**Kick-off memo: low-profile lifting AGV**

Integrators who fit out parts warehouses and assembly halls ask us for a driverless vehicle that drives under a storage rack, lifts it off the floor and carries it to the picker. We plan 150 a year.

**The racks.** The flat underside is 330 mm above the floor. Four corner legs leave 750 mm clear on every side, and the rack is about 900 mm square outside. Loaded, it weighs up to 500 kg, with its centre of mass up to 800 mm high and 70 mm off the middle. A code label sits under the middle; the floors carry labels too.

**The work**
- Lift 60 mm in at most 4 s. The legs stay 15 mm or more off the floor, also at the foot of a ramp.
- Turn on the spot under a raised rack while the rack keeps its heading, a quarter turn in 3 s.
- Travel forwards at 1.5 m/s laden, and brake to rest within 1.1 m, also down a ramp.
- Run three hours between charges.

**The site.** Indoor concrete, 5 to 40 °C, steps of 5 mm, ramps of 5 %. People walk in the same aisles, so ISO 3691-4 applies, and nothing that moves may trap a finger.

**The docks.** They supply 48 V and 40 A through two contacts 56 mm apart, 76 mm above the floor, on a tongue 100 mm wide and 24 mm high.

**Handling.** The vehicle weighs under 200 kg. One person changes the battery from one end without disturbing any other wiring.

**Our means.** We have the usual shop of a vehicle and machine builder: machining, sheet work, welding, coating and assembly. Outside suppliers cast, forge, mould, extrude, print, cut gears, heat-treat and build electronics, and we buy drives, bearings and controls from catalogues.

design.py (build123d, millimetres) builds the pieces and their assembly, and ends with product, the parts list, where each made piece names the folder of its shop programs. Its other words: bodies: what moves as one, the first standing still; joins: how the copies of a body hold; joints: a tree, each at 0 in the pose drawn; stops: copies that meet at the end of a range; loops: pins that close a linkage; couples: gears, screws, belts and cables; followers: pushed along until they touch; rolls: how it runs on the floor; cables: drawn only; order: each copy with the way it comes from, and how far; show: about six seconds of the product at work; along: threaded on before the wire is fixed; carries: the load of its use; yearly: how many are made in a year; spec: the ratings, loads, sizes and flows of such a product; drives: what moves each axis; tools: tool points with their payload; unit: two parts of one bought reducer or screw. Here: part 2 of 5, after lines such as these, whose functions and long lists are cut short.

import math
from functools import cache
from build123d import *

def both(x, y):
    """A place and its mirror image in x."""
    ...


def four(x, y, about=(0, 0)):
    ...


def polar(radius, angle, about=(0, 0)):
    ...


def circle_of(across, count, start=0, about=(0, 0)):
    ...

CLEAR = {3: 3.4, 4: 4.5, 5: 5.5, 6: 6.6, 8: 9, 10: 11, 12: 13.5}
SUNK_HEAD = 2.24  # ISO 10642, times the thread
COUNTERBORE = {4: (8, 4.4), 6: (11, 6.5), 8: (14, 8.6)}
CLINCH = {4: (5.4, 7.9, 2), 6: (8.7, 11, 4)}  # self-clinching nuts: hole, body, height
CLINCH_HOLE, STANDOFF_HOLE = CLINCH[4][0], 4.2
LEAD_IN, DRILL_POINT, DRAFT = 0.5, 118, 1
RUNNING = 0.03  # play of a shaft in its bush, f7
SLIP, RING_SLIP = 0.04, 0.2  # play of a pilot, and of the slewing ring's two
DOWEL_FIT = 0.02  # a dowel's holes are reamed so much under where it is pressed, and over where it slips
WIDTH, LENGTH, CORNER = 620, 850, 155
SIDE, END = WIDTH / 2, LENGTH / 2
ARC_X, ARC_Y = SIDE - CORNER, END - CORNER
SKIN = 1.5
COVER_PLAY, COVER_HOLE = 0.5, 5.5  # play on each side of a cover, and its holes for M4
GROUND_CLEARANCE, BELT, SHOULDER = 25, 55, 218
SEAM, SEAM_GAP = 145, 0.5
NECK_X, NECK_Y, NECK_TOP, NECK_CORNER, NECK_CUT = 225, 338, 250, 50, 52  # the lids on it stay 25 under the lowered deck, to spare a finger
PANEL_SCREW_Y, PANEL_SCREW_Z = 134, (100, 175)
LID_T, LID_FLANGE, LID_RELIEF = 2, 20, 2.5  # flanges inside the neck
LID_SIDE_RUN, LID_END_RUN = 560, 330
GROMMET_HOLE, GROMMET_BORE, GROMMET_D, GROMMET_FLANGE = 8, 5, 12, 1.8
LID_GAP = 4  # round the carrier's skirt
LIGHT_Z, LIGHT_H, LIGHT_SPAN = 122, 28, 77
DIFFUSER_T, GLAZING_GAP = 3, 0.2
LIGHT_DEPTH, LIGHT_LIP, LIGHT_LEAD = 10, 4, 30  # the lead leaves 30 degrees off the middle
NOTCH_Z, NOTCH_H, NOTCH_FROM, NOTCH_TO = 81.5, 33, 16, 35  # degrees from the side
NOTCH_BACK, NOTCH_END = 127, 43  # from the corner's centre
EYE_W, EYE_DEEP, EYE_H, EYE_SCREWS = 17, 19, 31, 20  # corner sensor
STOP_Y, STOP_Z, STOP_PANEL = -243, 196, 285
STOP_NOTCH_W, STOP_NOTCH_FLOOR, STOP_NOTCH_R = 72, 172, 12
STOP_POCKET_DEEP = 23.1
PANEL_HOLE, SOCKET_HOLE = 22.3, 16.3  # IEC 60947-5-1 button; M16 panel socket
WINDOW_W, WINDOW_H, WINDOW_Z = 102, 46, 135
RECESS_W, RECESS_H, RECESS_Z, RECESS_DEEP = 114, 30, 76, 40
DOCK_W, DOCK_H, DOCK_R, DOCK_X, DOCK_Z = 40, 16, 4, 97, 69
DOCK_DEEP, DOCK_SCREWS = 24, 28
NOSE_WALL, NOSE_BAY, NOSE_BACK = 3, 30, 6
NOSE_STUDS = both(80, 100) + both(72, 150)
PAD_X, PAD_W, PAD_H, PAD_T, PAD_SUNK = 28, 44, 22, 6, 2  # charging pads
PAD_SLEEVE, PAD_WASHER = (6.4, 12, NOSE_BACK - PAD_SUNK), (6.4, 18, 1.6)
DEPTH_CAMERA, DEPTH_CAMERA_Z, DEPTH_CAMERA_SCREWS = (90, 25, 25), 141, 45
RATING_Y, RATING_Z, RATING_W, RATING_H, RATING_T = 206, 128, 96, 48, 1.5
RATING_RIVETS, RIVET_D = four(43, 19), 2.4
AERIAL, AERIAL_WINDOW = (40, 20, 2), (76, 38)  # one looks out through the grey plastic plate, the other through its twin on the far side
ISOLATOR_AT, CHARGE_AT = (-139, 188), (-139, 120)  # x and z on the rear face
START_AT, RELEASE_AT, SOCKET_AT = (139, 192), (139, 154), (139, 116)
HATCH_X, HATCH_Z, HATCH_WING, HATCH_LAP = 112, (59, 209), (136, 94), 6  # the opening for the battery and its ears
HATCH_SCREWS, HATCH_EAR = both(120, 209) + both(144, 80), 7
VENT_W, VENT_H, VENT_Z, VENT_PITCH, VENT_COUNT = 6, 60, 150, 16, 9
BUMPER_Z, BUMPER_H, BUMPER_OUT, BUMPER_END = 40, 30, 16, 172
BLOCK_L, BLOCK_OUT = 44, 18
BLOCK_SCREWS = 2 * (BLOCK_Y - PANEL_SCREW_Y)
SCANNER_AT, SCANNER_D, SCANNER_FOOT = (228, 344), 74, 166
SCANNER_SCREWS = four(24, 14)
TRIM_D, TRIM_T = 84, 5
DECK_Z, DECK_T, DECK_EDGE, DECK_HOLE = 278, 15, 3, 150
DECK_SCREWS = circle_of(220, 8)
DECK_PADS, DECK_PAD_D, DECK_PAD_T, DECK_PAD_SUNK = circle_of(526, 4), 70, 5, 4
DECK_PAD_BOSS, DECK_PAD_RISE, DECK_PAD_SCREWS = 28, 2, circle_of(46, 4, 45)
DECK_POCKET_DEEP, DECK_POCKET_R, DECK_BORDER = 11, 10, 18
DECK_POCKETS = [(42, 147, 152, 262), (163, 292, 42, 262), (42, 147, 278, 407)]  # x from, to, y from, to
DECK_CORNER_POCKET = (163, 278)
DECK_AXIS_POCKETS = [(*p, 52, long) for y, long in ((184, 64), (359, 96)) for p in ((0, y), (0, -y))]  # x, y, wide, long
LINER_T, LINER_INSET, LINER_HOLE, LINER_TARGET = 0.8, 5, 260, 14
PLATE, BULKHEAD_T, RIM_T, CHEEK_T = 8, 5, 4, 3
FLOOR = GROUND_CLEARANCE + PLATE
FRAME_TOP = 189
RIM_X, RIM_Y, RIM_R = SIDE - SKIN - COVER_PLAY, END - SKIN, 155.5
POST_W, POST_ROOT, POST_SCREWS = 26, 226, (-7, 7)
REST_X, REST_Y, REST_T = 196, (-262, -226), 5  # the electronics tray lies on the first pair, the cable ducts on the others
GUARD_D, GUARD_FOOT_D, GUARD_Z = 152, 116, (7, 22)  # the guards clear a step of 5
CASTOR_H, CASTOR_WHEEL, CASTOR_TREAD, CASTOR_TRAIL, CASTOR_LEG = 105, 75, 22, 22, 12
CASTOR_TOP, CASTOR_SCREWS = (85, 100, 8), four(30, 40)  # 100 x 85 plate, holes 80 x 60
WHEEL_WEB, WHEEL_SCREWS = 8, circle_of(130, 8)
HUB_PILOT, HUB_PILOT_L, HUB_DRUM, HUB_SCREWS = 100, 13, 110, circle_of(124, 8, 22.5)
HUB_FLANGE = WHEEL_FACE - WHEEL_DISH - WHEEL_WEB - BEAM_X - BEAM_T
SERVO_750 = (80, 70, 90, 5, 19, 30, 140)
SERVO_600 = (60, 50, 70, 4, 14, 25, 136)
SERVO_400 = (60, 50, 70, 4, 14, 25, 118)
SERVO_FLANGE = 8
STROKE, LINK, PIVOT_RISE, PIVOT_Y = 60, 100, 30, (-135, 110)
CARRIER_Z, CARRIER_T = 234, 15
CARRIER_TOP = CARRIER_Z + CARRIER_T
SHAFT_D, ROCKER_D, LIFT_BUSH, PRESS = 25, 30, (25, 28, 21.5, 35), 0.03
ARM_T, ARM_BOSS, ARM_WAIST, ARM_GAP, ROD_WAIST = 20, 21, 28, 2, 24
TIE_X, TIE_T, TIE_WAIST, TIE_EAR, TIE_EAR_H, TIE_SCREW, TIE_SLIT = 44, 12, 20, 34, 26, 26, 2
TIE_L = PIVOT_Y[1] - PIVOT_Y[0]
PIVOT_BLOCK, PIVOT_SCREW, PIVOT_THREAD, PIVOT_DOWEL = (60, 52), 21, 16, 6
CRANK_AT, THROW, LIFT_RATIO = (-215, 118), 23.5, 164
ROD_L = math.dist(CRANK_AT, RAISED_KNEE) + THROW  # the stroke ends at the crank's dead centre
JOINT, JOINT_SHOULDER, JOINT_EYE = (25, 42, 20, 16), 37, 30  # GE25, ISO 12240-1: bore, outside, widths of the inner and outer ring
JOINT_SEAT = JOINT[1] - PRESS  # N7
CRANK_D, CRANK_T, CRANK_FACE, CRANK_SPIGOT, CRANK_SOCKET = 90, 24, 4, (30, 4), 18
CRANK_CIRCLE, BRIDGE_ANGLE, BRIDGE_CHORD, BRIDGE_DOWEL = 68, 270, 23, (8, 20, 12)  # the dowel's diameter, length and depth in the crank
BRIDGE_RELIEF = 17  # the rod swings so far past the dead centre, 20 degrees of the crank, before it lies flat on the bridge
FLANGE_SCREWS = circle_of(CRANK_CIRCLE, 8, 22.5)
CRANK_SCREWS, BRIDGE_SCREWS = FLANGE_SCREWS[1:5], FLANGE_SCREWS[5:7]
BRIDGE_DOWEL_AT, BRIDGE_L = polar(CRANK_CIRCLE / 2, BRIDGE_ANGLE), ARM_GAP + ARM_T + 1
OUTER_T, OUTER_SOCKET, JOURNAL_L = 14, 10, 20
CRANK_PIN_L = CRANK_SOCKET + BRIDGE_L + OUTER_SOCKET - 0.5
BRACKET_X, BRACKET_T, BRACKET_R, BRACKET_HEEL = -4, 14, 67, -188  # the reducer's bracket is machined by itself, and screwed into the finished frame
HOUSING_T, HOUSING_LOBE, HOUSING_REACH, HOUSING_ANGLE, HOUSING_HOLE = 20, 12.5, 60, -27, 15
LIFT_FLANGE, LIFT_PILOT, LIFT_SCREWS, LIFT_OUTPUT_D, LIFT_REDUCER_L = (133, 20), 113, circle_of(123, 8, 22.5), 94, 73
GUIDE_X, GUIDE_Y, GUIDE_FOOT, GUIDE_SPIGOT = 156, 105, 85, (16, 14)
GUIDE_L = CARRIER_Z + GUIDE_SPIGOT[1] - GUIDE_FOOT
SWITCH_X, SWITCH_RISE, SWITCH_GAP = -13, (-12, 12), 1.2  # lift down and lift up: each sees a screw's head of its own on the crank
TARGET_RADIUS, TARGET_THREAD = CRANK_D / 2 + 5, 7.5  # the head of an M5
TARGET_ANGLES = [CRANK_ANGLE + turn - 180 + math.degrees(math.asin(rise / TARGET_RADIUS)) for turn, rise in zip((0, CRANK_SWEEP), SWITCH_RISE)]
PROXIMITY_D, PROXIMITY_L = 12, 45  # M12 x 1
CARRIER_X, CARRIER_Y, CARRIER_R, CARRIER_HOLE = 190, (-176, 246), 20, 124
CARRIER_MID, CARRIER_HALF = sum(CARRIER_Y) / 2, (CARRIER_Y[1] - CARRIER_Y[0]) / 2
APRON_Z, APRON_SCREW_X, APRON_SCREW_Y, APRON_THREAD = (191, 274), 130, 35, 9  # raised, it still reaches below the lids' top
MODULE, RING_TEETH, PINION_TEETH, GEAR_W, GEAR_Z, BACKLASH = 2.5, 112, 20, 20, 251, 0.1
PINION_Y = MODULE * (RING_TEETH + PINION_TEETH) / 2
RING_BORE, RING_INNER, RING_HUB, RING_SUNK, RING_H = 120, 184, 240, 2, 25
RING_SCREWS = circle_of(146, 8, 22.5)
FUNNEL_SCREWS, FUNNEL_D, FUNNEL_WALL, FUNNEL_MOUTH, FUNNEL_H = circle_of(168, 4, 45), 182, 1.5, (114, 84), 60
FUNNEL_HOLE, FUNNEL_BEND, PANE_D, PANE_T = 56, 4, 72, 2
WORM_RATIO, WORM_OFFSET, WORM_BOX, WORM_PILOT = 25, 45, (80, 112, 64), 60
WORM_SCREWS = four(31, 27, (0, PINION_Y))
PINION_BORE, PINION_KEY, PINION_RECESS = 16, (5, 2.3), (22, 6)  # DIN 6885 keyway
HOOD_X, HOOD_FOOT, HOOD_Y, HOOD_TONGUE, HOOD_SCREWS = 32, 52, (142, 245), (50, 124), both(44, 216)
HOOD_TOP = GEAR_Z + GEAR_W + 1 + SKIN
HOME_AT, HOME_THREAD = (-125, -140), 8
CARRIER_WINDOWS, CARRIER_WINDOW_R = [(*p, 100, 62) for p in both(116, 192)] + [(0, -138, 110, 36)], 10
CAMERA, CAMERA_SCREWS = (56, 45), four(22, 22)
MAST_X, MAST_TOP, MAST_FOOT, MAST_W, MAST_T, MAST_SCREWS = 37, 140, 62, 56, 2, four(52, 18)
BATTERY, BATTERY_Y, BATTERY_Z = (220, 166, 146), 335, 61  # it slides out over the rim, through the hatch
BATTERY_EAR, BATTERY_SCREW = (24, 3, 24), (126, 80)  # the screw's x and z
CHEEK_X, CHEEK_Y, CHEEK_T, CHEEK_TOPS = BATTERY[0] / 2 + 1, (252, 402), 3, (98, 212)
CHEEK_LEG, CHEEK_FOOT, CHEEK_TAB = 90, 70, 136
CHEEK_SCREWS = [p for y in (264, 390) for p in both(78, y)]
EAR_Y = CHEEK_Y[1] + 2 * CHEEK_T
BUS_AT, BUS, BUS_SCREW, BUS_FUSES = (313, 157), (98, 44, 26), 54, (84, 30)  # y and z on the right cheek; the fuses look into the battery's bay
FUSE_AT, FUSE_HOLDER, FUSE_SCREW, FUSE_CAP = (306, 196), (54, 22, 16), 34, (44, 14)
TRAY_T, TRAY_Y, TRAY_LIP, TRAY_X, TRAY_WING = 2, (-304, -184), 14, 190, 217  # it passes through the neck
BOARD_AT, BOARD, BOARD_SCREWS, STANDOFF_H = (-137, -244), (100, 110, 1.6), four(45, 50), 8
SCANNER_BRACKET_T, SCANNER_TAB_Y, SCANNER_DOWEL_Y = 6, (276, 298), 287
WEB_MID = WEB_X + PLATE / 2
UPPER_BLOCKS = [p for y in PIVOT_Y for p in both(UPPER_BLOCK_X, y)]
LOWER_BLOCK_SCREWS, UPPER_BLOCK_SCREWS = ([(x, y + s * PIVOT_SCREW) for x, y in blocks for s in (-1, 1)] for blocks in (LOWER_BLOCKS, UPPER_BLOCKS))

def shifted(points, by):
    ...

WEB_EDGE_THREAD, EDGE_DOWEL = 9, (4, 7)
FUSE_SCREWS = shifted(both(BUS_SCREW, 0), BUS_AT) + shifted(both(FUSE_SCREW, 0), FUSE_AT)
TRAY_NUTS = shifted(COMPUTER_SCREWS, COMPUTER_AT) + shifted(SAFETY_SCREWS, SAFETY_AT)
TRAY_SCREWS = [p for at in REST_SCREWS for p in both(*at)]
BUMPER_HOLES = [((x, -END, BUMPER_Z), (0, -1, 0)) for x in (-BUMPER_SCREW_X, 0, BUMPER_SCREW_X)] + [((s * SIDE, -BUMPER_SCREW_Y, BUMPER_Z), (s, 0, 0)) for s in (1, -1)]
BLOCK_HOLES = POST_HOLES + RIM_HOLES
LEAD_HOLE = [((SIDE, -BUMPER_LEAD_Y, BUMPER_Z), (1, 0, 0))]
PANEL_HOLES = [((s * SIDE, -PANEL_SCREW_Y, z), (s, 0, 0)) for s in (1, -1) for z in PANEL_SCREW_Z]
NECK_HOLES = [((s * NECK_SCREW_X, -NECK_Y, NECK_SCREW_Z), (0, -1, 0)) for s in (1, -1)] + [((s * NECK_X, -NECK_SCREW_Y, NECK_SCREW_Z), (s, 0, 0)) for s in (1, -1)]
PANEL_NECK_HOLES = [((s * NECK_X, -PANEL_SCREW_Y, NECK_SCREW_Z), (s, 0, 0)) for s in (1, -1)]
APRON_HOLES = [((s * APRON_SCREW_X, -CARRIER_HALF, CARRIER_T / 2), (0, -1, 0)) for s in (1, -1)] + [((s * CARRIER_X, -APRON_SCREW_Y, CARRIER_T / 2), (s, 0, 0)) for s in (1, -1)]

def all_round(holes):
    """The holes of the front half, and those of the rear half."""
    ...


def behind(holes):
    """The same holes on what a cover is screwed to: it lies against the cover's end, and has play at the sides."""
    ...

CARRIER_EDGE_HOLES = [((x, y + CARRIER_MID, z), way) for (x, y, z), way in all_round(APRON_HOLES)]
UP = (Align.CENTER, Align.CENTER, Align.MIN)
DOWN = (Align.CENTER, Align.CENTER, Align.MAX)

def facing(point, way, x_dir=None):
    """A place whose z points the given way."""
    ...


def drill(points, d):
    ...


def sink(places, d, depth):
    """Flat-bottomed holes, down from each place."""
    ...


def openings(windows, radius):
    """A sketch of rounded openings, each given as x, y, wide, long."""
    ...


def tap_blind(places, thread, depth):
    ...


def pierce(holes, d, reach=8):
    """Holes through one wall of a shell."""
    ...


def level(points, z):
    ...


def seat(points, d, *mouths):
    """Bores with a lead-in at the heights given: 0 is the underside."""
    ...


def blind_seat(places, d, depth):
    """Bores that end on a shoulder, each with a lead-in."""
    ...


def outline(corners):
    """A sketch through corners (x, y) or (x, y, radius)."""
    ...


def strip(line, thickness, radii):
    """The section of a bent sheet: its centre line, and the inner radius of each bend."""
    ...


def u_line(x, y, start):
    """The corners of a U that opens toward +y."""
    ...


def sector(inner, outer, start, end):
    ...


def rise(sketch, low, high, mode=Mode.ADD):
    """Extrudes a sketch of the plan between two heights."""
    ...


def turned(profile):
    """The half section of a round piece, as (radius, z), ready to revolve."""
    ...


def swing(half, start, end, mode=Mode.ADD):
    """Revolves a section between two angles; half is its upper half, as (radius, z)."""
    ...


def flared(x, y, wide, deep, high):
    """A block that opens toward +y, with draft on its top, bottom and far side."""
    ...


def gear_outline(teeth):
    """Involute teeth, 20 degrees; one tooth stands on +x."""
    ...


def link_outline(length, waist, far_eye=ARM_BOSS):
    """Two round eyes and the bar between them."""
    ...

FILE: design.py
TIE_EARS = [(-TIE_EAR / 2, 0), (TIE_L + TIE_EAR / 2, 0)]


def tie_outline():
    with BuildSketch() as sketch:
        add(link_outline(TIE_L, TIE_WAIST))
        with Locations(*TIE_EARS):
            RectangleRounded(TIE_EAR, TIE_EAR_H, 2)
    return sketch.sketch


@cache
def make_tie_rod():
    clamps = [facing((x, TIE_EAR_H / 2, TIE_T / 2), (0, 1, 0)) for x in (-TIE_SCREW, TIE_L + TIE_SCREW)]
    with BuildPart() as rod:
        rise(tie_outline(), 0, TIE_T)
        with Locations(*TIE_EARS):
            Box(TIE_EAR, TIE_SLIT, TIE_T, align=UP, mode=Mode.SUBTRACT)
        seat([(0, 0), (TIE_L, 0)], SHAFT_D, 0)
        sink(clamps, 6, TIE_EAR_H)
        sink(clamps, CLEAR[6], TIE_EAR_H / 2)
    return rod.part


PIVOT_DOWEL_DEEP = 10


@cache
def make_pivot_block():
    wide, high = PIVOT_BLOCK
    top = high - PIVOT_RISE
    with BuildPart() as block:
        rise(outline([(-wide / 2, -PIVOT_RISE), (wide / 2, -PIVOT_RISE), (wide / 2, top, 28), (-wide / 2, top, 28)]), 0, ARM_T)
        seat([(0, 0)], LIFT_BUSH[1], 0)
        tap_blind([facing(p, (0, -1, 0)) for p in level(both(PIVOT_SCREW, -PIVOT_RISE), ARM_T / 2)], 8, PIVOT_THREAD)
        sink([facing((0, -PIVOT_RISE, ARM_T / 2), (0, -1, 0))], PIVOT_DOWEL - DOWEL_FIT, PIVOT_DOWEL_DEEP)
    return block.part


CRANK_PROFILE = [
    (0, CRANK_T), (CRANK_D / 2 - 1, CRANK_T), (CRANK_D / 2, CRANK_T - 1), (CRANK_D / 2, 0), ((CRANK_SPIGOT[0] - SLIP) / 2, 0),
    ((CRANK_SPIGOT[0] - SLIP) / 2, 1 - CRANK_SPIGOT[1]), ((CRANK_SPIGOT[0] - SLIP) / 2 - 1, -CRANK_SPIGOT[1]), (0, -CRANK_SPIGOT[1]),
]


CRANK_TARGETS = [facing((*polar(CRANK_D / 2, angle), CRANK_FACE - SWITCH_X), (*polar(1, angle), 0), (0, 0, 1)) for angle in TARGET_ANGLES]


@cache
def make_crank():
    with BuildPart() as crank:
        revolve(turned(CRANK_PROFILE), Axis.Z)
        drill(CRANK_SCREWS + BRIDGE_SCREWS, CLEAR[8])
        sink(level(CRANK_SCREWS, CRANK_T), *COUNTERBORE[8])
        blind_seat([(THROW, 0, CRANK_T)], SHAFT_D, CRANK_SOCKET)
        sink([(*BRIDGE_DOWEL_AT, CRANK_T)], BRIDGE_DOWEL[0] - DOWEL_FIT, BRIDGE_DOWEL[2])
        tap_blind(CRANK_TARGETS, 5, TARGET_THREAD)
    return crank.part


OUTER_TOP = BRIDGE_L + OUTER_T
OUTER_PROFILE = [
    (0, OUTER_TOP + JOURNAL_L), ((SHAFT_D - RUNNING) / 2 - 1, OUTER_TOP + JOURNAL_L), ((SHAFT_D - RUNNING) / 2, OUTER_TOP + JOURNAL_L - 1), ((SHAFT_D - RUNNING) / 2, OUTER_TOP),
    (CRANK_D / 2 - 1, OUTER_TOP), (CRANK_D / 2, OUTER_TOP - 1), (CRANK_D / 2, 0), (0, 0),
]


# The bridge's two faces, each as its way from the axis and a point on it: the first clears the rod's eye, the second is the rod's stop
BRIDGE_FACES = [
    (BRIDGE_ANGLE, polar(BRIDGE_CHORD, BRIDGE_ANGLE)),
    (BRIDGE_ANGLE + BRIDGE_RELIEF, polar(ROD_WAIST / 2, BRIDGE_ANGLE + BRIDGE_RELIEF, (THROW, 0))),
]


@cache
def make_outer_crank():
    """It holds the pin's other end and runs in the outer bearing. Its bridge is screwed to the crank on the side that the rod doesn't sweep."""
    with BuildPart() as crank:
        revolve(turned(OUTER_PROFILE), Axis.Z)
        with Locations(*[Pos(*point) * Rot(0, 0, angle) for angle, point in BRIDGE_FACES]):
            Box(CRANK_D, 2 * CRANK_D, BRIDGE_L, align=(Align.MAX, Align.CENTER, Align.MIN), mode=Mode.SUBTRACT)
        drill(BRIDGE_SCREWS, CLEAR[8])
        sink(level(BRIDGE_SCREWS, OUTER_TOP), *COUNTERBORE[8])
        sink([facing((THROW, 0, BRIDGE_L), (0, 0, -1))], SHAFT_D, OUTER_SOCKET)
        blind_seat([facing((*BRIDGE_DOWEL_AT, 0), (0, 0, -1))], BRIDGE_DOWEL[0] + DOWEL_FIT, BRIDGE_DOWEL[2])
    return crank.part


@cache
def make_crank_pin():
    with BuildPart() as pin:
        Cylinder((SHAFT_D - RUNNING) / 2, CRANK_PIN_L, align=UP)
        chamfer(pin.edges().filter_by(GeomType.CIRCLE), 1)
    return pin.part


@cache
def make_bearing_housing():
    """It finds its place on the crank's journal, and is clamped there."""
    lobes = both(HOUSING_REACH, 0)
    angle = math.degrees(math.acos((JOINT_EYE - HOUSING_LOBE) / HOUSING_REACH))
    with BuildPart() as housing:
        with BuildSketch():
            Circle(JOINT_EYE)
            with Locations(lobes[0]):
                Circle(HOUSING_LOBE)
            Polygon(polar(JOINT_EYE, -angle), polar(HOUSING_LOBE, -angle, lobes[0]), polar(HOUSING_LOBE, angle, lobes[0]), polar(JOINT_EYE, angle), align=None)
            mirror(about=Plane.YZ)
        extrude(amount=HOUSING_T)
        drill([(0, 0)], JOINT_SHOULDER)
        blind_seat([(0, 0, HOUSING_T)], JOINT_SEAT, JOINT[3])
        drill(lobes, HOUSING_HOLE)
    return housing.part


ROD_SEAT = (ARM_T + JOINT[3]) / 2


@cache
def make_connecting_rod():
    """A bush at the crank, and a spherical bearing at the knee: the two axes needn't be parallel."""
    with BuildPart() as rod:
        rise(link_outline(ROD_L, ROD_WAIST, JOINT_EYE), 0, ARM_T)
        seat([(0, 0)], LIFT_BUSH[1], ARM_T)
        drill([(ROD_L, 0)], JOINT_SHOULDER)
        blind_seat([(ROD_L, 0, ARM_T)], JOINT_SEAT, ROD_SEAT)
    return rod.part


GUIDE_THREAD = 22
GUIDE_SHAFT = [
    (0, GUIDE_L), ((GUIDE_SPIGOT[0] - SLIP) / 2 - 1, GUIDE_L), ((GUIDE_SPIGOT[0] - SLIP) / 2, GUIDE_L - 1), ((GUIDE_SPIGOT[0] - SLIP) / 2, GUIDE_L - GUIDE_SPIGOT[1]),
    (SHAFT_D / 2, GUIDE_L - GUIDE_SPIGOT[1]), (SHAFT_D / 2, 1), (SHAFT_D / 2 - 1, 0), (0, 0),
]


@cache
def make_guide_shaft():
    with BuildPart() as shaft:
        revolve(turned(GUIDE_SHAFT), Axis.Z)
        tap_blind([(0, 0, GUIDE_L)], 10, GUIDE_THREAD)
    return shaft.part


@cache
def make_camera_mast():
    foot, top = FLOOR + MAST_T / 2, MAST_TOP - MAST_T / 2
    with BuildPart() as mast:
        with BuildSketch(Plane.XZ):
            add(strip([(1, top), (MAST_X, top), (MAST_X, foot), (MAST_FOOT, foot)], MAST_T, [MAST_T] * 2))
        extrude(amount=MAST_W / 2, both=True)
        drill(MAST_SCREWS[::2], CLEAR[5])
        sink(level(CAMERA_SCREWS[::2], MAST_TOP), CLEAR[4], MAST_T)
    return mast.part


# Carrier, turntable and deck


@cache
def make_carrier():
    with BuildPart() as carrier:
        with BuildSketch():
            with Locations((0, CARRIER_MID)):
                RectangleRounded(2 * CARRIER_X, 2 * CARRIER_HALF, CARRIER_R)
        extrude(amount=CARRIER_T)
        rise(openings(CARRIER_WINDOWS, CARRIER_WINDOW_R), 0, CARRIER_T, Mode.SUBTRACT)
        drill([(0, 0)], CARRIER_HOLE)
        sink([(0, 0, CARRIER_T)], RING_INNER, RING_SUNK)
        drill(RING_SCREWS, 8)
        drill([(0, PINION_Y)], WORM_PILOT)
        drill([HOME_AT], PROXIMITY_D)
        drill(HOOD_SCREWS, 4)
        for thread, points in ((6, WORM_SCREWS), (8, UPPER_BLOCK_SCREWS)):
            drill(points, CLEAR[thread])
            sink(level(points, CARRIER_T), *COUNTERBORE[thread])
        seat(UPPER_BLOCKS, PIVOT_DOWEL + DOWEL_FIT, 0)
        drill(four(GUIDE_X, GUIDE_Y), GUIDE_SPIGOT[0])
        tap_blind([facing(*hole) for hole in CARRIER_EDGE_HOLES], 4, APRON_THREAD)
    return carrier.part


@cache
def make_carrier_apron():  # finger guard
    mid = SKIN / 2
    with BuildPart() as apron:
        rise(strip(u_line(CARRIER_X + mid, CARRIER_HALF + mid, SEAM_GAP), SKIN, [CARRIER_R] * 2), *(z - CARRIER_Z for z in APRON_Z))
        pierce([(tuple(p + SKIN * w for p, w in zip(point, way)), way) for point, way in APRON_HOLES], CLEAR[4])
    return apron.part


@cache
def make_pinion():
    with BuildPart() as pinion:
        rise(gear_outline(PINION_TEETH), 0, GEAR_W)
        Hole(PINION_BORE / 2)
        sink([(0, 0, GEAR_W)], *PINION_RECESS)
        Box(PINION_BORE / 2 + PINION_KEY[1], PINION_KEY[0], GEAR_W, align=(Align.MIN, Align.CENTER, Align.MIN), mode=Mode.SUBTRACT)
    return pinion.part


@cache
def make_pinion_hood():  # finger guard
    (front, rear), (wide, tip), mid = HOOD_Y, HOOD_TONGUE, SKIN / 2
    half = [(HOOD_X + mid, HOOD_TOP - mid), (HOOD_X + mid, CARRIER_TOP + mid), (HOOD_FOOT, CARRIER_TOP + mid)]
    with BuildPart() as hood:
        with BuildSketch(Plane.XZ.offset(-rear)):
            add(strip([(-x, z) for x, z in half[::-1]] + half, SKIN, [SKIN] * 4))
        extrude(amount=rear - front)
        rise(outline([(-wide / 2, tip, 4), (wide / 2, tip, 4), (wide / 2, front), (-wide / 2, front)]), HOOD_TOP - SKIN, HOOD_TOP)  # over the mesh
        sink(level(HOOD_SCREWS, CARRIER_TOP + SKIN), CLEAR[4], SKIN)
    return hood.part


def funnel_section():
    top, low = (d / 2 for d in FUNNEL_MOUTH)
    flange, floor = FUNNEL_WALL / 2, FUNNEL_WALL / 2 - FUNNEL_H
    return strip([(FUNNEL_HOLE / 2, floor), (low, floor), (top, flange), (FUNNEL_D / 2, flange)], FUNNEL_WALL, [FUNNEL_BEND] * 2)


@cache
def make_camera_funnel():
    with BuildPart() as funnel:
        revolve(Plane.XZ * funnel_section(), Axis.Z)
        drill(FUNNEL_SCREWS, CLEAR[4])
    return funnel.part


@cache
def make_camera_pane():
    with BuildPart() as pane:
        Cylinder(PANE_D / 2, PANE_T, align=UP)
    return pane.part


def deck_pockets():
    """The pockets under one quarter of the deck, between its ribs."""
    with BuildSketch() as corner:
        RectangleRounded(WIDTH - 2 * DECK_BORDER, LENGTH - 2 * DECK_BORDER, CORNER - DECK_BORDER)
        with Locations(DECK_CORNER_POCKET):
            Rectangle(CORNER, CORNER, align=Align.MIN, mode=Mode.INTERSECT)
        fillet(corner.vertices(), DECK_POCKET_R)
    plain = [outline([(x0, y0, DECK_POCKET_R), (x1, y0, DECK_POCKET_R), (x1, y1, DECK_POCKET_R), (x0, y1, DECK_POCKET_R)]) for x0, x1, y0, y1 in DECK_POCKETS]
    return [sketch.face() for sketch in (*plain, corner.sketch)]


@cache
def make_deck():
    pockets = deck_pockets()
    with BuildPart() as deck:
        with BuildSketch():
            RectangleRounded(WIDTH, LENGTH, CORNER)
        extrude(amount=DECK_T)
        fillet(deck.edges().filter_by(Plane.XY), DECK_EDGE)
        drill([(0, 0)], DECK_HOLE)
        drill(DECK_SCREWS, CLEAR[8])
        sink(level(DECK_SCREWS, DECK_T), *COUNTERBORE[8])
        sink(level(DECK_PADS, DECK_T), DECK_PAD_D, DECK_PAD_SUNK)
        drill([p for at in DECK_PADS for p in shifted(DECK_PAD_SCREWS, at)], 5)
        sink([facing((0, 0, 0), (0, 0, -1))], RING_HUB, RING_SUNK)  # pilot of the slewing ring
        tap_blind([facing((*HOME_AT, 0), (0, 0, -1))], 5, HOME_THREAD)  # target of the home switch
        with BuildSketch():
            add(pockets)
            mirror(about=Plane.YZ)
            mirror(about=Plane.XZ)
            add(openings(DECK_AXIS_POCKETS, DECK_POCKET_R))
        extrude(amount=DECK_POCKET_DEEP, dir=(0, 0, 1), mode=Mode.SUBTRACT)
    return deck.part


@cache
def make_deck_liner():  # it closes the pockets, so that no finger is caught between a rib and the apron
    with BuildPart() as liner:
        with BuildSketch():
            RectangleRounded(WIDTH - 2 * LINER_INSET, LENGTH - 2 * LINER_INSET, CORNER - LINER_INSET)
        extrude(amount=LINER_T)
        drill([(0, 0)], LINER_HOLE)
        drill([HOME_AT], LINER_TARGET)
        drill([p for pad in DECK_PADS for p in shifted(DECK_PAD_SCREWS, pad)], CLEAR[5])
    return liner.part


DECK_PAD_R = DECK_PAD_D / 2 - 0.1
DECK_PAD = [
    (0, DECK_PAD_T + DECK_PAD_RISE), (DECK_PAD_BOSS / 2 - 1, DECK_PAD_T + DECK_PAD_RISE), (DECK_PAD_BOSS / 2, DECK_PAD_T + DECK_PAD_RISE - 1), (DECK_PAD_BOSS / 2, DECK_PAD_T),
    (DECK_PAD_R - 1, DECK_PAD_T), (DECK_PAD_R, DECK_PAD_T - 1), (DECK_PAD_R, 0), (0, 0),
]


@cache
def make_deck_pad():
    with BuildPart() as pad:
        revolve(turned(DECK_PAD), Axis.Z)
        with Locations(*level(DECK_PAD_SCREWS, DECK_PAD_T)):
            CounterSinkHole(CLEAR[5] / 2, SUNK_HEAD * 2.5, counter_sink_angle=90)
    return pad.part


# Covers: both end covers are drawn as the front one lies

SKIRT_TOP = SHOULDER - SKIN
FRONT_FACE = Plane.XZ.offset(END)


def stop_notch(grow=0):
    """The notch of the stop button, seen from the side."""
    half, low, r = STOP_NOTCH_W / 2 + grow, STOP_NOTCH_FLOOR - grow, STOP_NOTCH_R + grow
    return outline([(STOP_Y - half, low, r), (STOP_Y + half, low, r), (STOP_Y + half, SKIRT_TOP), (STOP_Y - half, SKIRT_TOP)])

@cache
def plain_skirt():
    mid, tab = SKIN / 2, BUMPER_END - BLOCK_L
    with BuildPart() as skirt:
        rise(strip(u_line(SIDE - mid, END - mid, tab), SKIN, [CORNER - SKIN] * 2), GROUND_CLEARANCE, SKIRT_TOP)
        with Locations((0, 0, BELT - SEAM_GAP)):  # only a tab passes under the side panel
            Box(2 * WIDTH, 2 * SEAM + SEAM_GAP, SHOULDER, align=UP, mode=Mode.SUBTRACT)
        for side, diagonal, notch in ((1, -45, -NOTCH_TO), (-1, -135, NOTCH_FROM - 180)):
            corner = Location((side * ARC_X, -ARC_Y))
            light = sector(CORNER - 5, CORNER + 5, diagonal - LIGHT_SPAN / 2, diagonal + LIGHT_SPAN / 2)
            rise(light.moved(corner), LIGHT_Z - LIGHT_H / 2, LIGHT_Z + LIGHT_H / 2, Mode.SUBTRACT)
            pocket = sector(CORNER - 5, CORNER + 5, notch, notch + NOTCH_TO - NOTCH_FROM)
            rise(pocket.moved(corner), NOTCH_Z - NOTCH_H / 2, NOTCH_Z + NOTCH_H / 2, Mode.SUBTRACT)
        with BuildSketch(Plane.YZ.offset(SIDE)):
            add(stop_notch())
        extrude(amount=5, both=True, mode=Mode.SUBTRACT)
        pierce(BUMPER_HOLES + BLOCK_HOLES, COVER_HOLE)
        pierce(LEAD_HOLE, GROMMET_HOLE)
        with BuildSketch(Plane.YZ.offset(-SIDE)):  # behind the grey plate
            add(openings([(-RATING_Y, RATING_Z, *AERIAL_WINDOW)], 6))
        extrude(amount=SKIN, mode=Mode.SUBTRACT)
        pierce([((-SIDE, y, z), (-1, 0, 0)) for y, z in shifted(RATING_RIVETS, (-RATING_Y, RATING_Z))], RIVET_D + 0.1)
    return skirt.part


@cache
def make_front_skirt():
    with BuildPart() as skirt:
        add(plain_skirt())
        with BuildSketch(FRONT_FACE):
            with Locations((0, WINDOW_Z)):
                Rectangle(WINDOW_W, WINDOW_H)
            with Locations((0, RECESS_Z)):
                Rectangle(RECESS_W, RECESS_H)
            with Locations(*both(DOCK_X, DOCK_Z)):
                RectangleRounded(DOCK_W, DOCK_H, DOCK_R)
        extrude(amount=-SKIN, mode=Mode.SUBTRACT)
    return skirt.part


def symmetric(half):
    """The corners of an outline, from those of its +x half."""
    return half + [(-x, *rest) for x, *rest in half[::-1]]


@cache
def make_rear_skirt():
    (low, high), (wing, step) = HATCH_Z, HATCH_WING
    with BuildPart() as skirt:
        add(plain_skirt())
        with BuildSketch(FRONT_FACE):  # service face
            add(outline(symmetric([(wing, low, 3), (wing, step, 3), (HATCH_X, step, 3), (HATCH_X, high, 3)])))
            for (x, z), hole in [(at, PANEL_HOLE) for at in (ISOLATOR_AT, CHARGE_AT, START_AT, RELEASE_AT)] + [(SOCKET_AT, SOCKET_HOLE)]:
                with Locations((-x, z)):
                    Circle(hole / 2)
            with Locations(*HATCH_SCREWS):
                Circle(CLINCH_HOLE / 2)
        extrude(amount=-SKIN, mode=Mode.SUBTRACT)
    return skirt.part


@cache
def make_hatch():
    (ear, top), (wing, _) = HATCH_SCREWS[0], HATCH_SCREWS[2]
    side, step = HATCH_X + HATCH_LAP, HATCH_WING[1] + HATCH_LAP
    with BuildPart() as hatch:
        with BuildSketch():
            add(outline(symmetric([
                (wing + HATCH_EAR, BELT + SEAM_GAP, 4), (wing + HATCH_EAR, step, 4), (side, step, 4),
                (side, top - HATCH_EAR, 2), (ear + HATCH_EAR, top - HATCH_EAR, 6), (ear + HATCH_EAR, top + HATCH_EAR, 6),
            ])))
            with Locations((0, VENT_Z)):
                with GridLocations(VENT_PITCH, 0, VENT_COUNT, 1):
                    SlotOverall(VENT_H, VENT_W, rotation=90, mode=Mode.SUBTRACT)
        extrude(amount=SKIN)
        drill(HATCH_SCREWS, CLEAR[4])
    return hatch.part


def neck_corners(inset, start):
    """The front half of the neck, which is cut off behind the scanner."""
    x, y, cut = NECK_X - inset, NECK_Y - inset, NECK_CUT - inset * (2 - math.sqrt(2))
    return [(x, -start), (x, -y), (cut - x, -y), (-x, cut - y), (-x, -start)]


NECK_BEND = 2


@cache
def make_ledge():
    start = SEAM + SEAM_GAP / 2
    a, b, c, d, e = neck_corners(SKIN, start)
    with BuildPart() as ledge:
        rise(outline([
            (-SIDE, -start), (-SIDE, -END, CORNER), (SIDE, -END, CORNER), (SIDE, -start),
            a, (*b, NECK_CORNER - SKIN), (*c, NECK_BEND), (*d, NECK_BEND), e,
        ]), 0, SKIN)
        with Locations((STOP_PANEL, STOP_Y)):
            Box(SIDE, STOP_NOTCH_W, SKIN, align=(Align.MIN, Align.CENTER, Align.MIN), mode=Mode.SUBTRACT)
        drill([(-SCANNER_AT[0], -SCANNER_AT[1])], SCANNER_D + 2)
    return ledge.part


@cache
def make_neck():
    with BuildPart() as neck:
        rise(strip(neck_corners(SKIN / 2, SEAM + SEAM_GAP / 2), SKIN, [NECK_CORNER - SKIN, NECK_BEND, NECK_BEND]), SHOULDER, NECK_TOP)
        pierce(NECK_HOLES, COVER_HOLE)
    return neck.part


@cache
def make_stop_pocket():
    half, low = (STOP_NOTCH_W + SKIN) / 2, STOP_NOTCH_FLOOR - SKIN / 2
    with BuildPart() as pocket:
        rise(strip([(STOP_Y - half, SKIRT_TOP), (STOP_Y - half, low), (STOP_Y + half, low), (STOP_Y + half, SKIRT_TOP)], SKIN, [STOP_NOTCH_R] * 2), 0, STOP_POCKET_DEEP)
    return pocket.part


@cache
def make_stop_plate():
    with BuildPart() as plate:
        rise(stop_notch(SKIN), 0, SKIN)
        drill([(STOP_Y, STOP_Z)], PANEL_HOLE)
    return plate.part


@cache
def make_side_panel():
    mid = SKIN / 2
    with BuildPart() as panel:
        with BuildSketch(Plane.XZ):
            add(strip([(SIDE - mid, BELT), (SIDE - mid, SHOULDER - mid), (NECK_X - mid, SHOULDER - mid), (NECK_X - mid, NECK_TOP)], SKIN, [SKIN] * 2))
        extrude(amount=SEAM - SEAM_GAP / 2, both=True)
        pierce([hole for hole in all_round(PANEL_HOLES + PANEL_NECK_HOLES) if hole[0][0] > 0], COVER_HOLE)
    return panel.part


POST_TAPS = [(RIM_X, 0, z) for z in (BUMPER_Z, *PANEL_SCREW_Z)]


@cache
def make_panel_post():  # it comes off, so that the bogie slides out sideways
    mid = RIM_T / 2
    with BuildPart() as post:
        with BuildSketch(Plane.XZ):
            add(strip([(RIM_X - mid, GROUND_CLEARANCE), (RIM_X - mid, FRAME_TOP + mid), (POST_ROOT, FRAME_TOP + mid)], RIM_T, [RIM_T]))
        extrude(amount=POST_W / 2, both=True)
        sink([(WEB_MID, y, FRAME_TOP + RIM_T) for y in POST_SCREWS], CLEAR[4], RIM_T)
        pierce([(point, (1, 0, 0)) for point in POST_TAPS], 4)
    return post.part


def lid_half(keep):
    """The lid parts across the middle, so that each half comes out under the raised deck"""
    front = neck_corners(0, 0)[1:-1]
    radii = (NECK_CORNER, NECK_BEND + SKIN, NECK_BEND + SKIN)
    mid, flat = NECK_TOP + LID_T / 2, 3 * LID_T
    with BuildPart() as lid:
        rise(outline([(s * x, s * y, r) for s in (-1, 1) for (x, y), r in list(zip(front, radii))[::-1]]), NECK_TOP, NECK_TOP + LID_T)
        for angle in (0, 90, 180, 270):  # flanges, with a relief at each end
            wall, run = (NECK_Y - SKIN, LID_END_RUN) if angle % 180 else (NECK_X - SKIN - COVER_PLAY, LID_SIDE_RUN)
            plane = Plane.XZ.rotated((0, 0, angle))
            with BuildSketch(plane):
                with Locations((wall - flat, mid)):
                    Rectangle(2 * flat, 2 * LID_T, align=(Align.MIN, Align.CENTER))
            extrude(amount=run / 2 + LID_RELIEF, both=True, mode=Mode.SUBTRACT)
            with BuildSketch(plane):
                add(strip([(wall - flat, mid), (wall - LID_T / 2, mid), (wall - LID_T / 2, NECK_TOP + LID_T - LID_FLANGE)], LID_T, [LID_T]))
            extrude(amount=run / 2, both=True)
        with BuildSketch(Plane.XY.offset(NECK_TOP)):  # the carrier rises through here
            with Locations((0, CARRIER_MID)):
                RectangleRounded(2 * (CARRIER_X + SKIN + LID_GAP), 2 * (CARRIER_HALF + SKIN + LID_GAP), CARRIER_R + SKIN + LID_GAP)
        extrude(amount=LID_T, mode=Mode.SUBTRACT)
        pierce(behind(all_round(NECK_HOLES + PANEL_NECK_HOLES)), CLINCH_HOLE, 2 * LID_T)
        with Locations((0, keep * (SEAM_GAP - END) / 2, NECK_TOP)):
            Box(WIDTH, END, 4 * LID_FLANGE, mode=Mode.SUBTRACT)
    return lid.part


@cache
def make_front_lid():
    return lid_half(-1)


@cache
def make_rear_lid():
    return lid_half(1)


SKIRT_INSIDE = CORNER - SKIN
LIGHT_BACK = SKIRT_INSIDE - LIGHT_DEPTH


def light_hollow():
    """The rebate for the diffuser, the channel for the strip, and the hole for its lead."""
    half, top, rebate = LIGHT_SPAN / 2, LIGHT_H / 2, CORNER - DIFFUSER_T
    with BuildPart() as hollow:
        swing([(rebate, top), (CORNER, top)], -half, half)
        swing([(LIGHT_BACK + 2.5, top - 3.2), (rebate, top - 3)], 1 - half, half - 1)
        with Locations(facing((*polar(LIGHT_BACK + 2.5, LIGHT_LEAD), 0), (1, 0, 0))):
            Cylinder(3, 6, align=DOWN)
            Cylinder(3, 3, align=UP)
    return hollow.part


@cache
def make_light_housing():
    half, top, flange = LIGHT_SPAN / 2, LIGHT_H / 2, SKIRT_INSIDE - 4
    with BuildPart() as housing:
        swing([(LIGHT_BACK, top - 0.7), (flange, top - 0.5)], -half, half)
        swing([(flange, top + LIGHT_LIP - 0.2), (SKIRT_INSIDE, top + LIGHT_LIP)], -half - 1.5, half + 1.5)
        add(light_hollow(), mode=Mode.SUBTRACT)
    return housing.part


DIFFUSER_SPAN, DIFFUSER_H = LIGHT_SPAN - GLAZING_GAP, LIGHT_H - 2 * GLAZING_GAP


@cache
def make_diffuser():
    with BuildPart() as diffuser:
        rise(sector(CORNER - DIFFUSER_T, CORNER, -DIFFUSER_SPAN / 2, DIFFUSER_SPAN / 2), -DIFFUSER_H / 2, DIFFUSER_H / 2)
    return diffuser.part


EYE_AT = (NOTCH_BACK + 1 + EYE_W / 2, NOTCH_END - EYE_DEEP / 2)
POCKET_WALL, POCKET_FOOT, POCKET_SPAN = 3, 8, NOTCH_TO + 7


def pocket_hollow():
    """The notch, the sensor's bay, and the hole for its lead."""
    with BuildPart() as hollow:
        add(flared(NOTCH_BACK, NOTCH_END, 40, 50, NOTCH_H))
        add(flared(EYE_AT[0] - EYE_W / 2, NOTCH_END - EYE_DEEP, EYE_W + 0.2, EYE_DEEP, EYE_H + 0.5))
        with Locations(facing((EYE_AT[0], NOTCH_END - EYE_DEEP, 0), (0, 1, 0))):
            Cylinder(3.5, POCKET_WALL, align=DOWN)
    return hollow.part


@cache
def make_sensor_pocket():
    wall = POCKET_WALL
    with BuildPart() as pocket:
        add(flared(NOTCH_BACK - wall, NOTCH_END - EYE_DEEP - wall, 40, 80, EYE_H + 2 * wall + 0.5))
        Cylinder(SKIRT_INSIDE, 2 * NOTCH_H, mode=Mode.INTERSECT)
        swing([(SKIRT_INSIDE - wall, NOTCH_H / 2 + 5), (SKIRT_INSIDE, NOTCH_H / 2 + 6)], 0, POCKET_SPAN)  # bonding flange
        split(bisect_by=Plane.XZ.offset(-POCKET_FOOT), keep=Keep.BOTTOM)
        add(pocket_hollow(), mode=Mode.SUBTRACT)
        sink([facing((EYE_AT[0], EYE_AT[1], s * EYE_SCREWS / 2), (1, 0, 0)) for s in (1, -1)], CLEAR[3], EYE_W)
    return pocket.part


@cache
def make_nose():
    """Behind the front face, with z inward: the camera's bay, the charging recess and two sensor sockets."""
    bay, recess = (WINDOW_W - 6, WINDOW_H - 6), RECESS_DEEP - SKIN
    with BuildPart() as nose:
        with BuildSketch():  # flange
            with Locations((0, 84)):
                RectangleRounded(2 * DOCK_X + DOCK_W + 14, 54, 4)
            with Locations((0, WINDOW_Z)):
                RectangleRounded(164, WINDOW_H + 14, 4)
        extrude(amount=NOSE_WALL)
        with Locations((0, WINDOW_Z)):
            Box(WINDOW_W + NOSE_WALL, WINDOW_H + NOSE_WALL, NOSE_BAY + NOSE_WALL, align=UP)
            Box(*bay, NOSE_BAY, align=UP, mode=Mode.SUBTRACT)
            Box(WINDOW_W, WINDOW_H, DIFFUSER_T - SKIN, align=UP, mode=Mode.SUBTRACT)
        with Locations((0, RECESS_Z)):
            Box(RECESS_W + 2 * NOSE_WALL, RECESS_H + 2 * NOSE_WALL, recess + NOSE_BACK, align=UP)
            Box(RECESS_W, RECESS_H, recess, align=UP, mode=Mode.SUBTRACT)
        with Locations(*both(PAD_X, RECESS_Z)):
            Box(PAD_W + 0.5, PAD_H + 0.5, recess + PAD_SUNK, align=UP, mode=Mode.SUBTRACT)
        with Locations(*both(DOCK_X, DOCK_Z)):
            Box(DOCK_W + 2 * NOSE_WALL, DOCK_H + 2 * NOSE_WALL, DOCK_DEEP + NOSE_WALL, align=UP)
        with BuildSketch():
            with Locations(*both(DOCK_X, DOCK_Z)):
                RectangleRounded(DOCK_W, DOCK_H, DOCK_R)
        extrude(amount=DOCK_DEEP, mode=Mode.SUBTRACT)
        drill(both(PAD_X, RECESS_Z), PAD_SLEEVE[1] + 0.5)
        drill(NOSE_STUDS, CLEAR[4])
        sink([facing(p, (0, 0, -1)) for p in level(NOSE_STUDS, 0)], 6, 1.2)  # for the studs' flanges
        drill(both(DEPTH_CAMERA_SCREWS / 2, DEPTH_CAMERA_Z) + [p for at in both(DOCK_X, DOCK_Z) for p in shifted(both(DOCK_SCREWS / 2, 0), at)], CLEAR[3])
        drill([(0, DEPTH_CAMERA_Z)] + both(DOCK_X, DOCK_Z), 12)  # for the plugs
    return nose.part


@cache
def make_window():
    with BuildPart() as window:
        Box(WINDOW_W - 2 * GLAZING_GAP, WINDOW_H - 2 * GLAZING_GAP, DIFFUSER_T, align=UP)
    return window.part


@cache
def make_charging_pad():
    with BuildPart() as pad:
        with BuildSketch():
            RectangleRounded(PAD_W, PAD_H, 2)
        extrude(amount=PAD_T)
        with Locations((0, 0, PAD_T)):
            CounterSinkHole(CLEAR[6] / 2, SUNK_HEAD * 3, counter_sink_angle=90)
    return pad.part


@cache
def make_rating_plate():
    with BuildPart() as plate:
        with BuildSketch():
            RectangleRounded(RATING_W, RATING_H, 2)
        extrude(amount=RATING_T)
        drill(RATING_RIVETS, RIVET_D + 0.1)
    return plate.part


BLOCK_SEAT = 8


@cache
def make_bumper_block():
    with BuildPart() as block:
        with BuildSketch():
            RectangleRounded(BLOCK_L, BUMPER_H, 2)
        extrude(amount=BLOCK_OUT)
        drill(both(BLOCK_SCREWS / 2, 0), CLEAR[4])
        sink(level(both(BLOCK_SCREWS / 2, 0), BLOCK_OUT), COUNTERBORE[4][0], BLOCK_OUT - BLOCK_SEAT)
    return block.part


@cache
def make_scanner_trim():
    with BuildPart() as trim:
        Cylinder(TRIM_D / 2, TRIM_T, align=UP)
        Hole(SCANNER_D / 2 + 0.2)
    return trim.part


SCANNER_TAB = [(WEB_MID - SCANNER_AT[0], y - SCANNER_AT[1]) for y in (*SCANNER_TAB_Y, SCANNER_DOWEL_Y)]


@cache
def make_scanner_bracket():
    x, y = SCANNER_TAB[0]
    with BuildPart() as bracket:
        with BuildSketch():
            Circle(SCANNER_D / 2)
            with Locations((x, (y - 8) / 2)):
                RectangleRounded(28, 8 - y, 4)
        extrude(amount=SCANNER_BRACKET_T)
        drill(SCANNER_SCREWS + SCANNER_TAB[:2], CLEAR[4])
        drill(SCANNER_TAB[2:], EDGE_DOWEL[0] - DOWEL_FIT)
    return bracket.part


def cheek(top):
    """A foot, a ledge on which the battery slides, a wall beside it, and a tab for its ear"""
    (front, rear), mid, (x, z) = CHEEK_Y, CHEEK_T / 2, BATTERY_SCREW
    foot, ledge, wall = FLOOR + mid, BATTERY_Z - mid, CHEEK_X + mid
    with BuildPart() as part:
        with BuildSketch(Plane.XZ.offset(-rear)):
            add(strip([(CHEEK_FOOT, foot), (CHEEK_LEG, foot), (CHEEK_LEG, ledge), (wall, ledge), (wall, top)], CHEEK_T, [CHEEK_T] * 3))
        extrude(amount=rear - front)
        rise(strip([(wall, rear - CHEEK_T), (wall, EAR_Y - mid), (CHEEK_TAB, EAR_Y - mid)], CHEEK_T, [CHEEK_T]), z - BATTERY_EAR[2] / 2, z + BATTERY_EAR[2] / 2)
        drill(CHEEK_SCREWS[::2], CLEAR[5])
        pierce([((x, EAR_Y, z), (0, 1, 0))], CLINCH[6][0], CHEEK_T)
    return part.part


@cache
def make_battery_cheek():
    return cheek(CHEEK_TOPS[0])


@cache
def make_fuse_cheek():
    """The right cheek: with the battery out, every fuse is changed through its two windows"""
    with BuildPart() as part:
        add(cheek(CHEEK_TOPS[1]))
        with BuildSketch(Plane.YZ.offset(CHEEK_X)):
            add(openings([(*at, wide + 2, high + 2) for at, (wide, high) in ((BUS_AT, BUS_FUSES), (FUSE_AT, FUSE_CAP))], 2))
        extrude(amount=CHEEK_T, mode=Mode.SUBTRACT)
        pierce([((CHEEK_X + CHEEK_T, y, z), (1, 0, 0)) for y, z in FUSE_SCREWS], 4, CHEEK_T)
        mirror(about=Plane.YZ, mode=Mode.REPLACE)
    return part.part


@cache
def make_electronics_tray():
    front, rear = TRAY_Y
    mid = TRAY_T / 2
    with BuildPart() as tray:
        with BuildSketch(Plane.YZ):
            add(strip([(front + mid, TRAY_T - TRAY_LIP), (front + mid, mid), (rear - mid, mid), (rear - mid, TRAY_LIP)], TRAY_T, [TRAY_T] * 2))
        extrude(amount=TRAY_X, both=True)
        with BuildSketch():  # wings that lie on the rests
            with Locations((0, sum(REST_Y) / 2)):
                RectangleRounded(2 * TRAY_WING, REST_Y[1] - REST_Y[0], 3)
        extrude(amount=TRAY_T)
        drill(TRAY_SCREWS, CLEAR[4])
        drill(TRAY_NUTS, CLINCH_HOLE)
        drill(shifted(BOARD_SCREWS, BOARD_AT), STANDOFF_HOLE)
    return tray.part


@cache
def make_body_board():
    with BuildPart() as board:
        Box(*BOARD, align=UP)
        drill(BOARD_SCREWS, 3.2)
    return board.part


# Bought units


def servo_screws(servo):
    return circle_of(servo[2], 4, 45)


def servo_rotor(servo, play=0):
    """Half section of the rotor: encoder disc, brake disc, core, and the journals between."""
    square, _, _, _, shaft, out, length = servo
    disc, core, r = 0.33 * square + play, 0.28 * square + play, shaft / 2 + play / 10
    return [
        (0, out), (r, out), (r, -18 + play), (core, -18 + play), (core, 60 - length - play), (r, 60 - length - play),
        (r, 44 - length + play), (disc, 44 - length + play), (disc, 39 - length - play), (r, 39 - length - play),
        (r, 14 - length + play), (disc - 5, 14 - length + play), (disc - 5, 12 - length - play), (0, 12 - length - play),
    ]


SOCKET_D, SOCKET_H = 13, 8  # M12 sockets, for signals only
GLAND_D, OUTLET_RISE, OUTLET_BOX = 20, 11, 24


def servo_outlets(servo):
    """The gland of the motor's own power and brake lead, then the encoder's sockets: across the wheel motor, along the lift's, out of the third."""
    out = servo[0] / 2 + OUTLET_RISE
    if servo == SERVO_750:
        return [facing((OUTLET_BOX / 2 + SOCKET_H, out, z), (1, 0, 0)) for z in (-48, -72, -94)]
    if servo == SERVO_600:
        return [facing((x, out, -80), (0, 0, -1)) for x in (-10, 10)]
    return [facing((0, out, z), (0, 1, 0)) for z in (-66, -88)]


def sockets(places, d=SOCKET_D):
    """Keyed sockets, whose mouths lie at the places."""
    with Locations(*places):
        Cylinder(d / 2, SOCKET_H + 1, align=DOWN)
        Cylinder(d / 2 - 1.5, 1, align=DOWN, mode=Mode.SUBTRACT)
        with Locations((d / 2 - 1.5, 0)):
            Box(2, 1.5, 1, align=DOWN)


TERMINAL_W = 12


def terminals(places, wide=TERMINAL_W):
    """Keyed terminal plugs in their headers, whose mouths lie at the places."""
    with Locations(*places):
        Box(wide, TERMINAL_W, SOCKET_H + 1, align=DOWN)
        Box(wide - 2, TERMINAL_W - 4, 1, align=DOWN, mode=Mode.SUBTRACT)


@cache
def make_servo_case(servo):
    square, pilot, _, screw, _, _, length = servo
    with BuildPart() as case:
        with BuildSketch():
            RectangleRounded(square, square, 5)
        extrude(amount=-SERVO_FLANGE)
        with BuildSketch():
            Rectangle(square, square)
            with Locations(*four(square / 2, square / 2)):  # room for the key
                RectangleRounded(0.42 * square, 0.42 * square, 5, mode=Mode.SUBTRACT)
        extrude(amount=22 - length)
        Cylinder(0.42 * square, length, align=DOWN)
        Cylinder(pilot / 2, 3, align=UP)
        revolve(turned(servo_rotor(servo, 0.5)), Axis.Z, mode=Mode.SUBTRACT)
        sink(servo_screws(servo), CLEAR[screw], SERVO_FLANGE)
        gland, *encoder = servo_outlets(servo)
        with Locations(gland, *encoder), Locations((0, 0, -SOCKET_H)):  # terminal box
            Box(OUTLET_BOX, OUTLET_BOX, 4 if servo == SERVO_400 else OUTLET_BOX, align=DOWN)
        with Locations(gland):
            Cylinder(GLAND_D / 2, SOCKET_H, align=DOWN)
        sockets(encoder)
    return case.part


def motor_key(servo, mode=Mode.ADD):
    shaft, out = servo[4:6]
    with Locations((shaft / 2, 0, 8)):
        Box(4, 5 + (shaft > 17), out - 8, align=UP, mode=mode)


@cache
def make_servo_rotor(servo):
    with BuildPart() as rotor:
        revolve(turned(servo_rotor(servo)), Axis.Z)
        motor_key(servo)
    return rotor.part


@cache
def make_reducer_input(servo, length):  # keyed hub for the motor's shaft, with the sun or worm
    shaft, out = servo[4:6]
    with BuildPart() as hub:
        with Locations((0, 0, 8)):
            Cylinder(INPUT_D / 2, length - 8, align=UP)
        Cylinder(shaft / 2, out + 1, align=UP, mode=Mode.SUBTRACT)
        motor_key(servo, Mode.SUBTRACT)
    return hub.part


INPUT_D = 27


def motor_face(servo, length):
    """Cuts a reducer's motor face, which lies at z = 0 and looks down."""
    Cylinder(servo[1] / 2 + SLIP / 2, 3.5, align=UP, mode=Mode.SUBTRACT)
    Cylinder(INPUT_D / 2 + 0.05, length + 0.5, align=UP, mode=Mode.SUBTRACT)
    with Locations(*servo_screws(servo)):
        Cylinder(servo[3] / 2, 11, align=UP, mode=Mode.SUBTRACT)


HUB_FIXED, HUB_SPINDLE, HUB_INPUT, HUB_END = 12, 80, 52, 57  # from the motor's face


@cache
def make_hub_housing():
    with BuildPart() as housing:
        Cylinder((HUB_PILOT - SLIP) / 2, HUB_PILOT_L, align=UP)
        with Locations(*both(SERVO_750[0], 0), *[(0, y) for y, _ in both(SERVO_750[0], 0)]):  # the motor's seat is square
            Box(SERVO_750[0], SERVO_750[0], 2, align=UP, mode=Mode.SUBTRACT)
        Cylinder(HUB_SPINDLE / 2, HUB_INPUT, align=UP)
        with Locations((0, 0, HUB_PILOT_L)):
            Cylinder(70, HUB_FIXED, align=UP)
        drill(HUB_SCREWS, 6)
        motor_face(SERVO_750, HUB_INPUT)
    return housing.part


@cache
def make_hub_drum():
    low, high, pilot = HUB_PILOT_L + HUB_FIXED + 1, HUB_PILOT_L + HUB_FLANGE, (HUB_DRUM - SLIP) / 2
    with BuildPart() as drum:
        revolve(turned([
            (HUB_SPINDLE / 2 + 0.05, low), (73, low), (73, high), (pilot, high), (pilot, HUB_END - 1), (pilot - 1, HUB_END),
            (0, HUB_END), (0, HUB_INPUT + 0.2), (HUB_SPINDLE / 2 + 0.05, HUB_INPUT + 0.2),
        ]), Axis.Z)
        drill(WHEEL_SCREWS, 6)
    return drum.part


LIFT_INPUT, LIFT_OUTPUT = 40, LIFT_REDUCER_L + BRACKET_X + BRACKET_T - CRANK_FACE  # from the motor's face


LIFT_ADAPTER = 17


@cache
def make_lift_reducer_housing():
    pilot, rim, hollow = (LIFT_PILOT - SLIP) / 2, LIFT_FLANGE[0] / 2, LIFT_OUTPUT_D / 2 + 0.05
    back, nose = LIFT_REDUCER_L - LIFT_FLANGE[1], LIFT_OUTPUT - 1
    with BuildPart() as housing:
        revolve(turned([
            (0, LIFT_ADAPTER), (pilot - 1, LIFT_ADAPTER), (pilot - 1, back), (rim, back), (rim, LIFT_REDUCER_L), (pilot, LIFT_REDUCER_L),
            (pilot, nose - LEAD_IN), (pilot - LEAD_IN, nose), (hollow, nose), (hollow, LIFT_INPUT), (0, LIFT_INPUT),
        ]), Axis.Z)
        Box(SERVO_600[0] + 2, SERVO_600[0] + 2, LIFT_ADAPTER, align=UP)  # motor adapter
        drill(LIFT_SCREWS, CLEAR[5])
        motor_face(SERVO_600, LIFT_INPUT)
    return housing.part


@cache
def make_lift_reducer_flange():
    with BuildPart() as flange:
        Cylinder(LIFT_OUTPUT_D / 2, LIFT_OUTPUT - LIFT_INPUT - 0.2, align=DOWN)
        blind_seat([(0, 0, 0)], CRANK_SPIGOT[0], CRANK_SPIGOT[1] + 1)
        sink(FLANGE_SCREWS, 8, 18)
    return flange.part


WORM_INPUT, WORM_WHEEL, WORM_AXIS = 70, 62, -WORM_BOX[2] / 2
WORM_SHAFT_TOP = GEAR_Z - CARRIER_Z + GEAR_W - PINION_RECESS[1] - 0.5


@cache
def make_worm_box():
    wide, long, high = WORM_BOX
    with BuildPart() as box:
        with Locations((0, long / 2 - 35)):
            Box(wide, long, high, align=DOWN)
        fillet(box.edges().filter_by(Axis.X), 3)
        Cylinder((WORM_PILOT - SLIP) / 2, 5, align=UP)
        chamfer(box.edges().group_by(Axis.Z)[-1], LEAD_IN)
        sink([(0, 0, 5)], 22.1, 45)
        with Locations((0, 0, WORM_AXIS)):
            Cylinder(WORM_WHEEL / 2 + 0.6, 20.4, mode=Mode.SUBTRACT)
        sink(shifted(WORM_SCREWS, (0, -PINION_Y)), 6, 14)
        with Locations(facing((-wide / 2, WORM_OFFSET, WORM_AXIS), (1, 0, 0))):
            motor_face(SERVO_400, WORM_INPUT)
    return box.part


@cache
def make_worm_output():
    shoulder = GEAR_Z - CARRIER_Z
    with BuildPart() as output:
        revolve(turned([
            (0, WORM_AXIS - 10), (WORM_WHEEL / 2, WORM_AXIS - 10), (WORM_WHEEL / 2, WORM_AXIS + 10), (11, WORM_AXIS + 10), (11, shoulder),
            ((PINION_BORE - SLIP) / 2, shoulder), ((PINION_BORE - SLIP) / 2, WORM_SHAFT_TOP - 0.5), (PINION_BORE / 2 - 0.5, WORM_SHAFT_TOP), (0, WORM_SHAFT_TOP),
        ]), Axis.Z)
        with Locations((PINION_BORE / 2, 0, shoulder + 1)):  # its key
            Box(4, PINION_KEY[0] - SLIP, 12, align=UP)
        sink([(0, 0, WORM_SHAFT_TOP)], 6, 16)
    return output.part


RACE_Z = CARRIER_TOP - RING_SUNK + RING_H - 9


@cache
def make_slewing_inner():
    low, r = CARRIER_TOP - RING_SUNK, (RING_INNER - RING_SLIP) / 2
    with BuildPart() as ring:
        revolve(turned([(RING_BORE / 2, low), (r - 0.5, low), (r, low + 0.5), (r, RACE_Z - 6), (r + 6, RACE_Z), (r, RACE_Z + 6), (r, low + RING_H), (RING_BORE / 2, low + RING_H)]), Axis.Z)
        drill(RING_SCREWS, CLEAR[8])
        sink(level(RING_SCREWS, low + RING_H), *COUNTERBORE[8])
        sink(level(FUNNEL_SCREWS, low + RING_H), 4, 10)
    return ring.part


@cache
def make_slewing_outer():
    top, r = DECK_Z + RING_SUNK, RING_INNER / 2 + 0.1
    with BuildPart() as ring:
        rise(gear_outline(RING_TEETH), GEAR_Z, GEAR_Z + GEAR_W)
        with Locations((0, 0, GEAR_Z)):
            Cylinder((RING_HUB - RING_SLIP) / 2, top - GEAR_Z, align=UP)
        chamfer(ring.edges().group_by(Axis.Z)[-1], LEAD_IN)
        revolve(turned([(0, GEAR_Z), (r, GEAR_Z), (r, RACE_Z - 6), (r + 6, RACE_Z), (r, RACE_Z + 6), (r, top), (0, top)]), Axis.Z, mode=Mode.SUBTRACT)
        sink(level(DECK_SCREWS, top), 8, 20)
    return ring.part


CASTOR_AXLE = (0, CASTOR_TRAIL, CASTOR_WHEEL / 2 - CASTOR_H)


@cache
def make_castor_top():
    wide, long, thick = CASTOR_TOP
    with BuildPart() as top:
        with BuildSketch():
            RectangleRounded(wide, long, 8)
        extrude(amount=-thick)
        Cylinder(30, 22, align=DOWN)  # the swivel's inner race
        drill(CASTOR_SCREWS, 8)
    return top.part

@cache
def make_castor_fork():
    low, high = (z - CASTOR_H for z in GUARD_Z)
    with BuildPart() as fork:
        revolve(turned([(30.05, -12), (38, -12), (38, -28), (0, -28), (0, -22.05), (30.05, -22.05)]), Axis.Z)
        with BuildSketch(Plane.XZ):  # foot guard
            with BuildLine():
                Polyline((GUARD_FOOT_D / 2, low), (0, low), (0, high), (GUARD_D / 2, high))
                RadiusArc((GUARD_D / 2, high), (GUARD_FOOT_D / 2, low), 30)
            make_face()
        revolve(axis=Axis.Z)
        with BuildSketch(Plane.YZ):  # one leg, between the wheels
            Polygon((-25, high), (45, high), (34, -28), (-30, -28), align=None)
        extrude(amount=CASTOR_LEG / 2, both=True)
        with Locations(facing(CASTOR_AXLE, (1, 0, 0))):
            Cylinder(8.05, CASTOR_LEG, mode=Mode.SUBTRACT)
            with Locations(*[(0, 0, s * (CASTOR_LEG + CASTOR_TREAD + 2) / 2) for s in (1, -1)]):
                Cylinder(CASTOR_WHEEL / 2 + 1.5, CASTOR_TREAD + 2, mode=Mode.SUBTRACT)
    return fork.part
